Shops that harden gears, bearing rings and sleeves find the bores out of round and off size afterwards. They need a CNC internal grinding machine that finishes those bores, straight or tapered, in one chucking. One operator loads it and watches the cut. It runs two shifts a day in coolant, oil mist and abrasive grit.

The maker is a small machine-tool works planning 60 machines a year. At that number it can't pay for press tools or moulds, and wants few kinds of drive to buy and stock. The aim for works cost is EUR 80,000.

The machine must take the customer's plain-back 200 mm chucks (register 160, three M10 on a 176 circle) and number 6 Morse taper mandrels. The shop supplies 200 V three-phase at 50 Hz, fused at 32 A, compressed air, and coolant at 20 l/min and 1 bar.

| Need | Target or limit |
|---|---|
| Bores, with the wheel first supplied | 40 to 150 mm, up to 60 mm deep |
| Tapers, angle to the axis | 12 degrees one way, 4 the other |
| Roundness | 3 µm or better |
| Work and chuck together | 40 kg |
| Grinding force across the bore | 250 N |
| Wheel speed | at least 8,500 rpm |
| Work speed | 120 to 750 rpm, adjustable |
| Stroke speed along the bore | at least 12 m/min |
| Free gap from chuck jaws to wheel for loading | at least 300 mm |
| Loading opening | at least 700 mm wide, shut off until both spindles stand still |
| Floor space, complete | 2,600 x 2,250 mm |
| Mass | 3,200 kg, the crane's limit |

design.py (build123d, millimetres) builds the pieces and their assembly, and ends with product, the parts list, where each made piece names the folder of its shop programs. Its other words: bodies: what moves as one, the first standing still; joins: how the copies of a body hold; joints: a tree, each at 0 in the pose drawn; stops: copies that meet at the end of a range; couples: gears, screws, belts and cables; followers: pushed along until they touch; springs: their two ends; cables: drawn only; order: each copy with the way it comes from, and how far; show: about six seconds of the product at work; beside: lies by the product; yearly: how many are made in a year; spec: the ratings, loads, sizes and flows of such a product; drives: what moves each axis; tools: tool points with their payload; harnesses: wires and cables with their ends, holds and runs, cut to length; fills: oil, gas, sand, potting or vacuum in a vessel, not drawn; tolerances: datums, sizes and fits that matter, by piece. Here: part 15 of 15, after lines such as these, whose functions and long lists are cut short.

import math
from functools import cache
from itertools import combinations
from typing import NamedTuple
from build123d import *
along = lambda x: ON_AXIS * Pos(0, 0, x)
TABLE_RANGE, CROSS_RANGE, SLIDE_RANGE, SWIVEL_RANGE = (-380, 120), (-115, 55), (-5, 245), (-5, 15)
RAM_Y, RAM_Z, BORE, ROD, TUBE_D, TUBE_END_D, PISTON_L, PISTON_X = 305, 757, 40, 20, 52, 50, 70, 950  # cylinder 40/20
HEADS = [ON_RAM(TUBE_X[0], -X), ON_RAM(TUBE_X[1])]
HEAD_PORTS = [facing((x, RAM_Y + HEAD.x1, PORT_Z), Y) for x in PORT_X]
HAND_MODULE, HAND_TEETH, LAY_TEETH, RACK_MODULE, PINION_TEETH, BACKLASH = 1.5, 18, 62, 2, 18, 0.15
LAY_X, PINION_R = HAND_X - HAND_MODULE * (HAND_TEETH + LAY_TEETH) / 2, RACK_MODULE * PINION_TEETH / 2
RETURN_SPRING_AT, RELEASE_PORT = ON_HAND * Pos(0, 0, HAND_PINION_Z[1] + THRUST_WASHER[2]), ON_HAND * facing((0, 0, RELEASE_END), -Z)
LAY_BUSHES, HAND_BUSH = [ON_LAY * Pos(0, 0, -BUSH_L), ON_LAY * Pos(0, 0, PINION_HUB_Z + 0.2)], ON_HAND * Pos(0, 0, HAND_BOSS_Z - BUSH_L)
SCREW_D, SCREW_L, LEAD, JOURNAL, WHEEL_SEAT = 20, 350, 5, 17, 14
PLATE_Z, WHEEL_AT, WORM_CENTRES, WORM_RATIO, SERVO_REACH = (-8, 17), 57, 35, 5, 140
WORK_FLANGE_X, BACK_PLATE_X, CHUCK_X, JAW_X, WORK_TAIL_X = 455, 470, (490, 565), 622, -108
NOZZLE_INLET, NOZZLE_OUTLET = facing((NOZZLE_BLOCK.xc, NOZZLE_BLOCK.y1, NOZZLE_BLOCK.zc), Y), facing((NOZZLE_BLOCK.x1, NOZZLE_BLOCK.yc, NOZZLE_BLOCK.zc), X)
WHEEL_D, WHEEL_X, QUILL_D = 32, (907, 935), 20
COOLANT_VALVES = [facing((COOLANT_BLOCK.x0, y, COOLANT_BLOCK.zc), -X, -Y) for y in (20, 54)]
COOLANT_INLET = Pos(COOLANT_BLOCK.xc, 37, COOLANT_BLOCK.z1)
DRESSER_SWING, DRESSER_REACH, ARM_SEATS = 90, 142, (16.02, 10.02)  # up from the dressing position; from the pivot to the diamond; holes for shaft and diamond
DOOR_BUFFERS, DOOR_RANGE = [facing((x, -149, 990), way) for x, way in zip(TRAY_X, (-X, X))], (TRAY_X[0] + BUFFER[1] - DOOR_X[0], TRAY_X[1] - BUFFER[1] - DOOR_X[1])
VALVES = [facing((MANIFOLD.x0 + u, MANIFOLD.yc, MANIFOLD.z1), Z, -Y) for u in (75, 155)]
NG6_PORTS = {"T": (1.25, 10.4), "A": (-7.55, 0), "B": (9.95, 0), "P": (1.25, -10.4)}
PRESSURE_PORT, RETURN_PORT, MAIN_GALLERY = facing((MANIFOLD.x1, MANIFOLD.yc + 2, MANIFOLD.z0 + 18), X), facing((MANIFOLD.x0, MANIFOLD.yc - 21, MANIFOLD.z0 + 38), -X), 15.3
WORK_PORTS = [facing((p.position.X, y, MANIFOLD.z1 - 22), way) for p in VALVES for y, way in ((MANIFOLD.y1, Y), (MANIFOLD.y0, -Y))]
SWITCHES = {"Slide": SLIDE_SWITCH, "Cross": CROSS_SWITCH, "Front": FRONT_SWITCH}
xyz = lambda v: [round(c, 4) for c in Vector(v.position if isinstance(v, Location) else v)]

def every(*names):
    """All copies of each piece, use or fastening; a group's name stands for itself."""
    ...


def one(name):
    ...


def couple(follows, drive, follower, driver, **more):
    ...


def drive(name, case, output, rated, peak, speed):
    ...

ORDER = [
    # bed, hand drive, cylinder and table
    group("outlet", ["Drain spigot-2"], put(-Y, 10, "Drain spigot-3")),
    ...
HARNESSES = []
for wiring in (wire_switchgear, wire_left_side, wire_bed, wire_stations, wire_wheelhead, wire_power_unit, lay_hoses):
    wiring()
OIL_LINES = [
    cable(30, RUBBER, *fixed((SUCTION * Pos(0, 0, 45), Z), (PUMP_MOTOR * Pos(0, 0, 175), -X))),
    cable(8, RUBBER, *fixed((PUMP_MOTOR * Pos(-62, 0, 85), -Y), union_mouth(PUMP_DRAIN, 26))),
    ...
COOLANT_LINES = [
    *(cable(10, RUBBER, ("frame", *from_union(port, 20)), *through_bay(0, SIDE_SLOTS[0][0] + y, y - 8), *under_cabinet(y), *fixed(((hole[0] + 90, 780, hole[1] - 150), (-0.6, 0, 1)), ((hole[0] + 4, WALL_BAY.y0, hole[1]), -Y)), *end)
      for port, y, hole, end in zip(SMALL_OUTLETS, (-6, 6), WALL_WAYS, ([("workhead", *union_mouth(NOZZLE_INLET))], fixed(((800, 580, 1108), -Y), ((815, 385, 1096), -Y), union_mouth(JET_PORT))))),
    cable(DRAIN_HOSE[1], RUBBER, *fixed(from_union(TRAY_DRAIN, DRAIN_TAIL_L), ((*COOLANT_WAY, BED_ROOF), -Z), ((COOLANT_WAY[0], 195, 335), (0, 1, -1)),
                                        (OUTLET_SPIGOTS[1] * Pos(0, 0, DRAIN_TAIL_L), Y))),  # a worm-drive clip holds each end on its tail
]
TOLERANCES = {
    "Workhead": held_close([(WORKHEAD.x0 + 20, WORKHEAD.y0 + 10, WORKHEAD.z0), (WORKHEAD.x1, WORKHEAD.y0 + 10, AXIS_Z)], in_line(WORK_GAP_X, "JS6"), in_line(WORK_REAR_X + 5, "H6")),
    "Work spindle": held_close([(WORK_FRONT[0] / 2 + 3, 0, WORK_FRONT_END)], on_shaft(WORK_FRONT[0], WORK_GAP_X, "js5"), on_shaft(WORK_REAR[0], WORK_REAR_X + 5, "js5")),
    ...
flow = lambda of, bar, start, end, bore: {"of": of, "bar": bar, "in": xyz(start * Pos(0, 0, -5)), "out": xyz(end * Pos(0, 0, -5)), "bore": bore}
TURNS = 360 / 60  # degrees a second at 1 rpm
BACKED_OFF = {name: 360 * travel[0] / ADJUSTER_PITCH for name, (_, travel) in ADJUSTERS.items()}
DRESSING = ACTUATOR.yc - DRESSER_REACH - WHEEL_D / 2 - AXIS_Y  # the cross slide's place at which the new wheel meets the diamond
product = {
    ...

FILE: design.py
    "couples": [
        couple("lay shaft", "table", "Rack pinion", "Rack", ratio=math.degrees(1 / PINION_R)),
        couple("handwheel", "lay shaft", "Hand shaft", "Lay gear", ratio=-LAY_TEETH / HAND_TEETH),  # in mesh only while the release valve is vented
        couple("cross screw", "cross slide", "Cross ball screw", "Cross ball nut", ratio=-360 / LEAD, unit=True),
        couple("cross servo", "cross screw", "Cross worm", "Cross worm wheel", ratio=WORM_RATIO, unit=True),
        couple("slide screw", "work slide", "Slide ball screw", "Slide ball nut", ratio=360 / LEAD, unit=True),
        couple("slide servo", "slide screw", "Slide worm", "Slide worm wheel", ratio=WORM_RATIO, unit=True),
        couple("wheel motor", "wheel spindle", "Wheel motor pulley", "Wheel pulley", belt="Wheel belt-1"),
        couple("work motor", "work spindle", "Work motor pulley", "Work pulley", belt="Work belt-1"),
        couple("chain bend", "table", "Drag chain", "Chain upper run", ratio=0.5),
    ],
    "followers": [*({"joint": f"{name.lower()} switch", "between": every(f"{name} switch plunger", f"{name} dog"), "toward": 1} for name in SWITCHES),
                  {"joint": "gauge plunger", "between": every("Gauge plunger", "Swivel plate"), "toward": 1}],
    "springs": [{"copy": one("Return spring"), "from": ["handwheel", xyz(RETURN_SPRING_AT)], "to": ["frame", xyz(HAND_BUSH)]}],
    "drives": [
        drive("table", "Cylinder tube", "Piston", 1880, 1880, 250),  # 20 bar on 942 mm2
        drive("cross slide", "Cross servo", "Cross servo shaft", 4000, 8000, 20),  # 1.27 N m x 5 x 0.85 on a lead of 5 give 6100 N; the amplifier cuts off at 130%
        drive("work slide", "Slide servo", "Slide servo shaft", 4000, 8000, 20),
        drive("wheel spindle", "Wheel motor", "Wheel motor shaft", 2, 4, 10000 * TURNS),
        drive("work spindle", "Work motor", "Work motor shaft", 23, 35, 850 * TURNS),  # above 590 rpm the torque falls, to 17 N m at 850
        drive("dresser", "Dresser actuator", "Dresser shaft", 12, 12, 90),
        drive("pump", "Pump motor", "Pump motor shaft", 10, 20, 1420 * TURNS),
    ],
    "tools": [{"on": "Chuck-1", "at": xyz(along(JAW_X)), "payload_kg": 50}, {"on": "Grinding wheel-1", "at": xyz(along(WHEEL_X[0])), "payload_kg": 0.5}],
    "fills": [{"in": "Tank-1", "of": "mineral oil", "litres": 50}],
    "beside": every("Tank"),
    # Supplies: 200 V three-phase and earth, 32 A, through the isolator; 100 V 5 A from the transformer, behind the control breaker; 24 V 10 A from the power supply, of which 7.5 A are taken.
    # Wheel motor, 8.5 A: breaker 1, contactor 1, drag chain, wheelhead box. Pump motor, 6 A: breaker 2, contactor 2, floor cable, unit box.
    # Work motor, 6.5 A: breaker 3, inverter, hanging cable. Servos, 2.6 A each: breaker 4 and an amplifier; the cross servo through the drag chain.
    # Controller outputs at 24 V: four valve solenoids, 1.3 A each and two at a time, by the second floor cable and the unit box; the coolant solenoid, 0.4 A;
    # for hand feed, in place of those four, the bypass valve, 0.8 A, by the same way, and the release valve, 0.3 A.
    # Fan, 0.2 A, pendant, 1.3 A with the lamp, and console, 0.2 A: from the controller's field supplies, each fused at 2 A; the two key boards also have a serial line.
    # Controller inputs at 24 V: read head, three limit switches, the dresser's sensors, without whose "parked" the table stays short of -180, the pressure switches of air and way oil, the feed station.
    # The standstill monitor reads the voltage of both spindle motors, the work motor's by two cores of the inverter's supply cable, and frees the door's lock, 0.25 A, by the interlock's cable.
    # Emergency stop, door interlock and belt door switch, two channels each: safety relay, which drops both contactors, tells the controller, and by leads of its own opens the
    # safe torque off inputs of both amplifiers and, on three cores of its control cable, of the inverter.
    # Each motor's cable has an earth core; the earth bar serves the gear plate, the bed and the door; inverter cabinet, its door, both junction boxes and the tank have ring terminals of their own.
    # Screens are earthed in the cable entry; the work motor's is joined to its earth core at both ends.
    "harnesses": HARNESSES,
    "cables": [*OIL_LINES, *COOLANT_LINES],
    "order": ORDER,
    "tolerances": TOLERANCES,
    "show": [
        {"move": {"work slide": 130, "rear adjuster": BACKED_OFF["rear adjuster"]}, "seconds": 0.5},
        {"move": {"workhead": 10}, "seconds": 0.3},
        {"move": {"work slide": 0, "workhead": 0, "pump": 720}, "seconds": 0.5},
        {"move": {"rear adjuster": 0, "dresser": DRESSER_SWING, "cross slide": DRESSING, "table": -110, "wheel spindle": 1440}, "seconds": 0.8},
        {"move": {"table": -160, "wheel spindle": 2880}, "seconds": 0.5, "steady": True},
        {"move": {"dresser": 0, "cross slide": 0, "wheel spindle": 4320, "work spindle": 180}, "seconds": 0.6},
        {"move": {"table": -325, "wheel spindle": 5760, "work spindle": 540}, "seconds": 0.7},
        {"move": {"table": -300, "cross slide": 4, "wheel spindle": 7200, "work spindle": 900}, "seconds": 0.5, "steady": True},
        {"move": {"table": -325, "cross slide": 8, "wheel spindle": 8640, "work spindle": 1260, "door": DOOR_RANGE[0]}, "seconds": 0.9, "steady": True},
        {"move": {"table": 0, "cross slide": 0, "wheel spindle": 10080, "work spindle": 1440, "door": 0}, "seconds": 1},
    ],
    "spec": {"size": [2340, 1980, None], "grams": 2790000, "volts": 200, "watts": 7000,
             "work": [{"drive": "table", "by": "fluid", "out": "table", "travel": TABLE_RANGE[1] - TABLE_RANGE[0], "newtons": 300, "rated": 1880},
                      {"drive": "cross slide", "by": "motor", "out": "cross slide", "travel": CROSS_RANGE[1] - CROSS_RANGE[0], "newtons": 300, "rated": 4000}],
             "loads": [{"on": "Quill-1", "newtons": 300, "way": [0, 1, 0], "at": xyz(along(WHEEL_X[1]))}, {"in": "Cylinder tube-1", "bar": 25}],
             "flows": [*(flow("oil", 20, port, head * Pos(0, -BORE / 2 + 5, -5), 6) for port, head in zip(HEAD_PORTS, HEADS)),
                       *(flow("oil", 20, port, valve * Pos(NG6_PORTS[name]), 6) for k, valve in enumerate(VALVES) for name, port in zip("PTAB", (PRESSURE_PORT, RETURN_PORT, *WORK_PORTS[2 * k:]))),
                       *(flow("water", 2, COOLANT_INLET, valve, 6) for valve in COOLANT_VALVES), flow("water", 2, NOZZLE_INLET, NOZZLE_OUTLET, 3)],
             "mates": [["Back plate-1", "back plate 200"], ["Work spindle-1", "MT6 socket"], ["Table-1", "T-slot 14"], ["Feed box-1", "servo 80 input"],
                 ["Manifold-1", "NG6 subplate"]]},
}
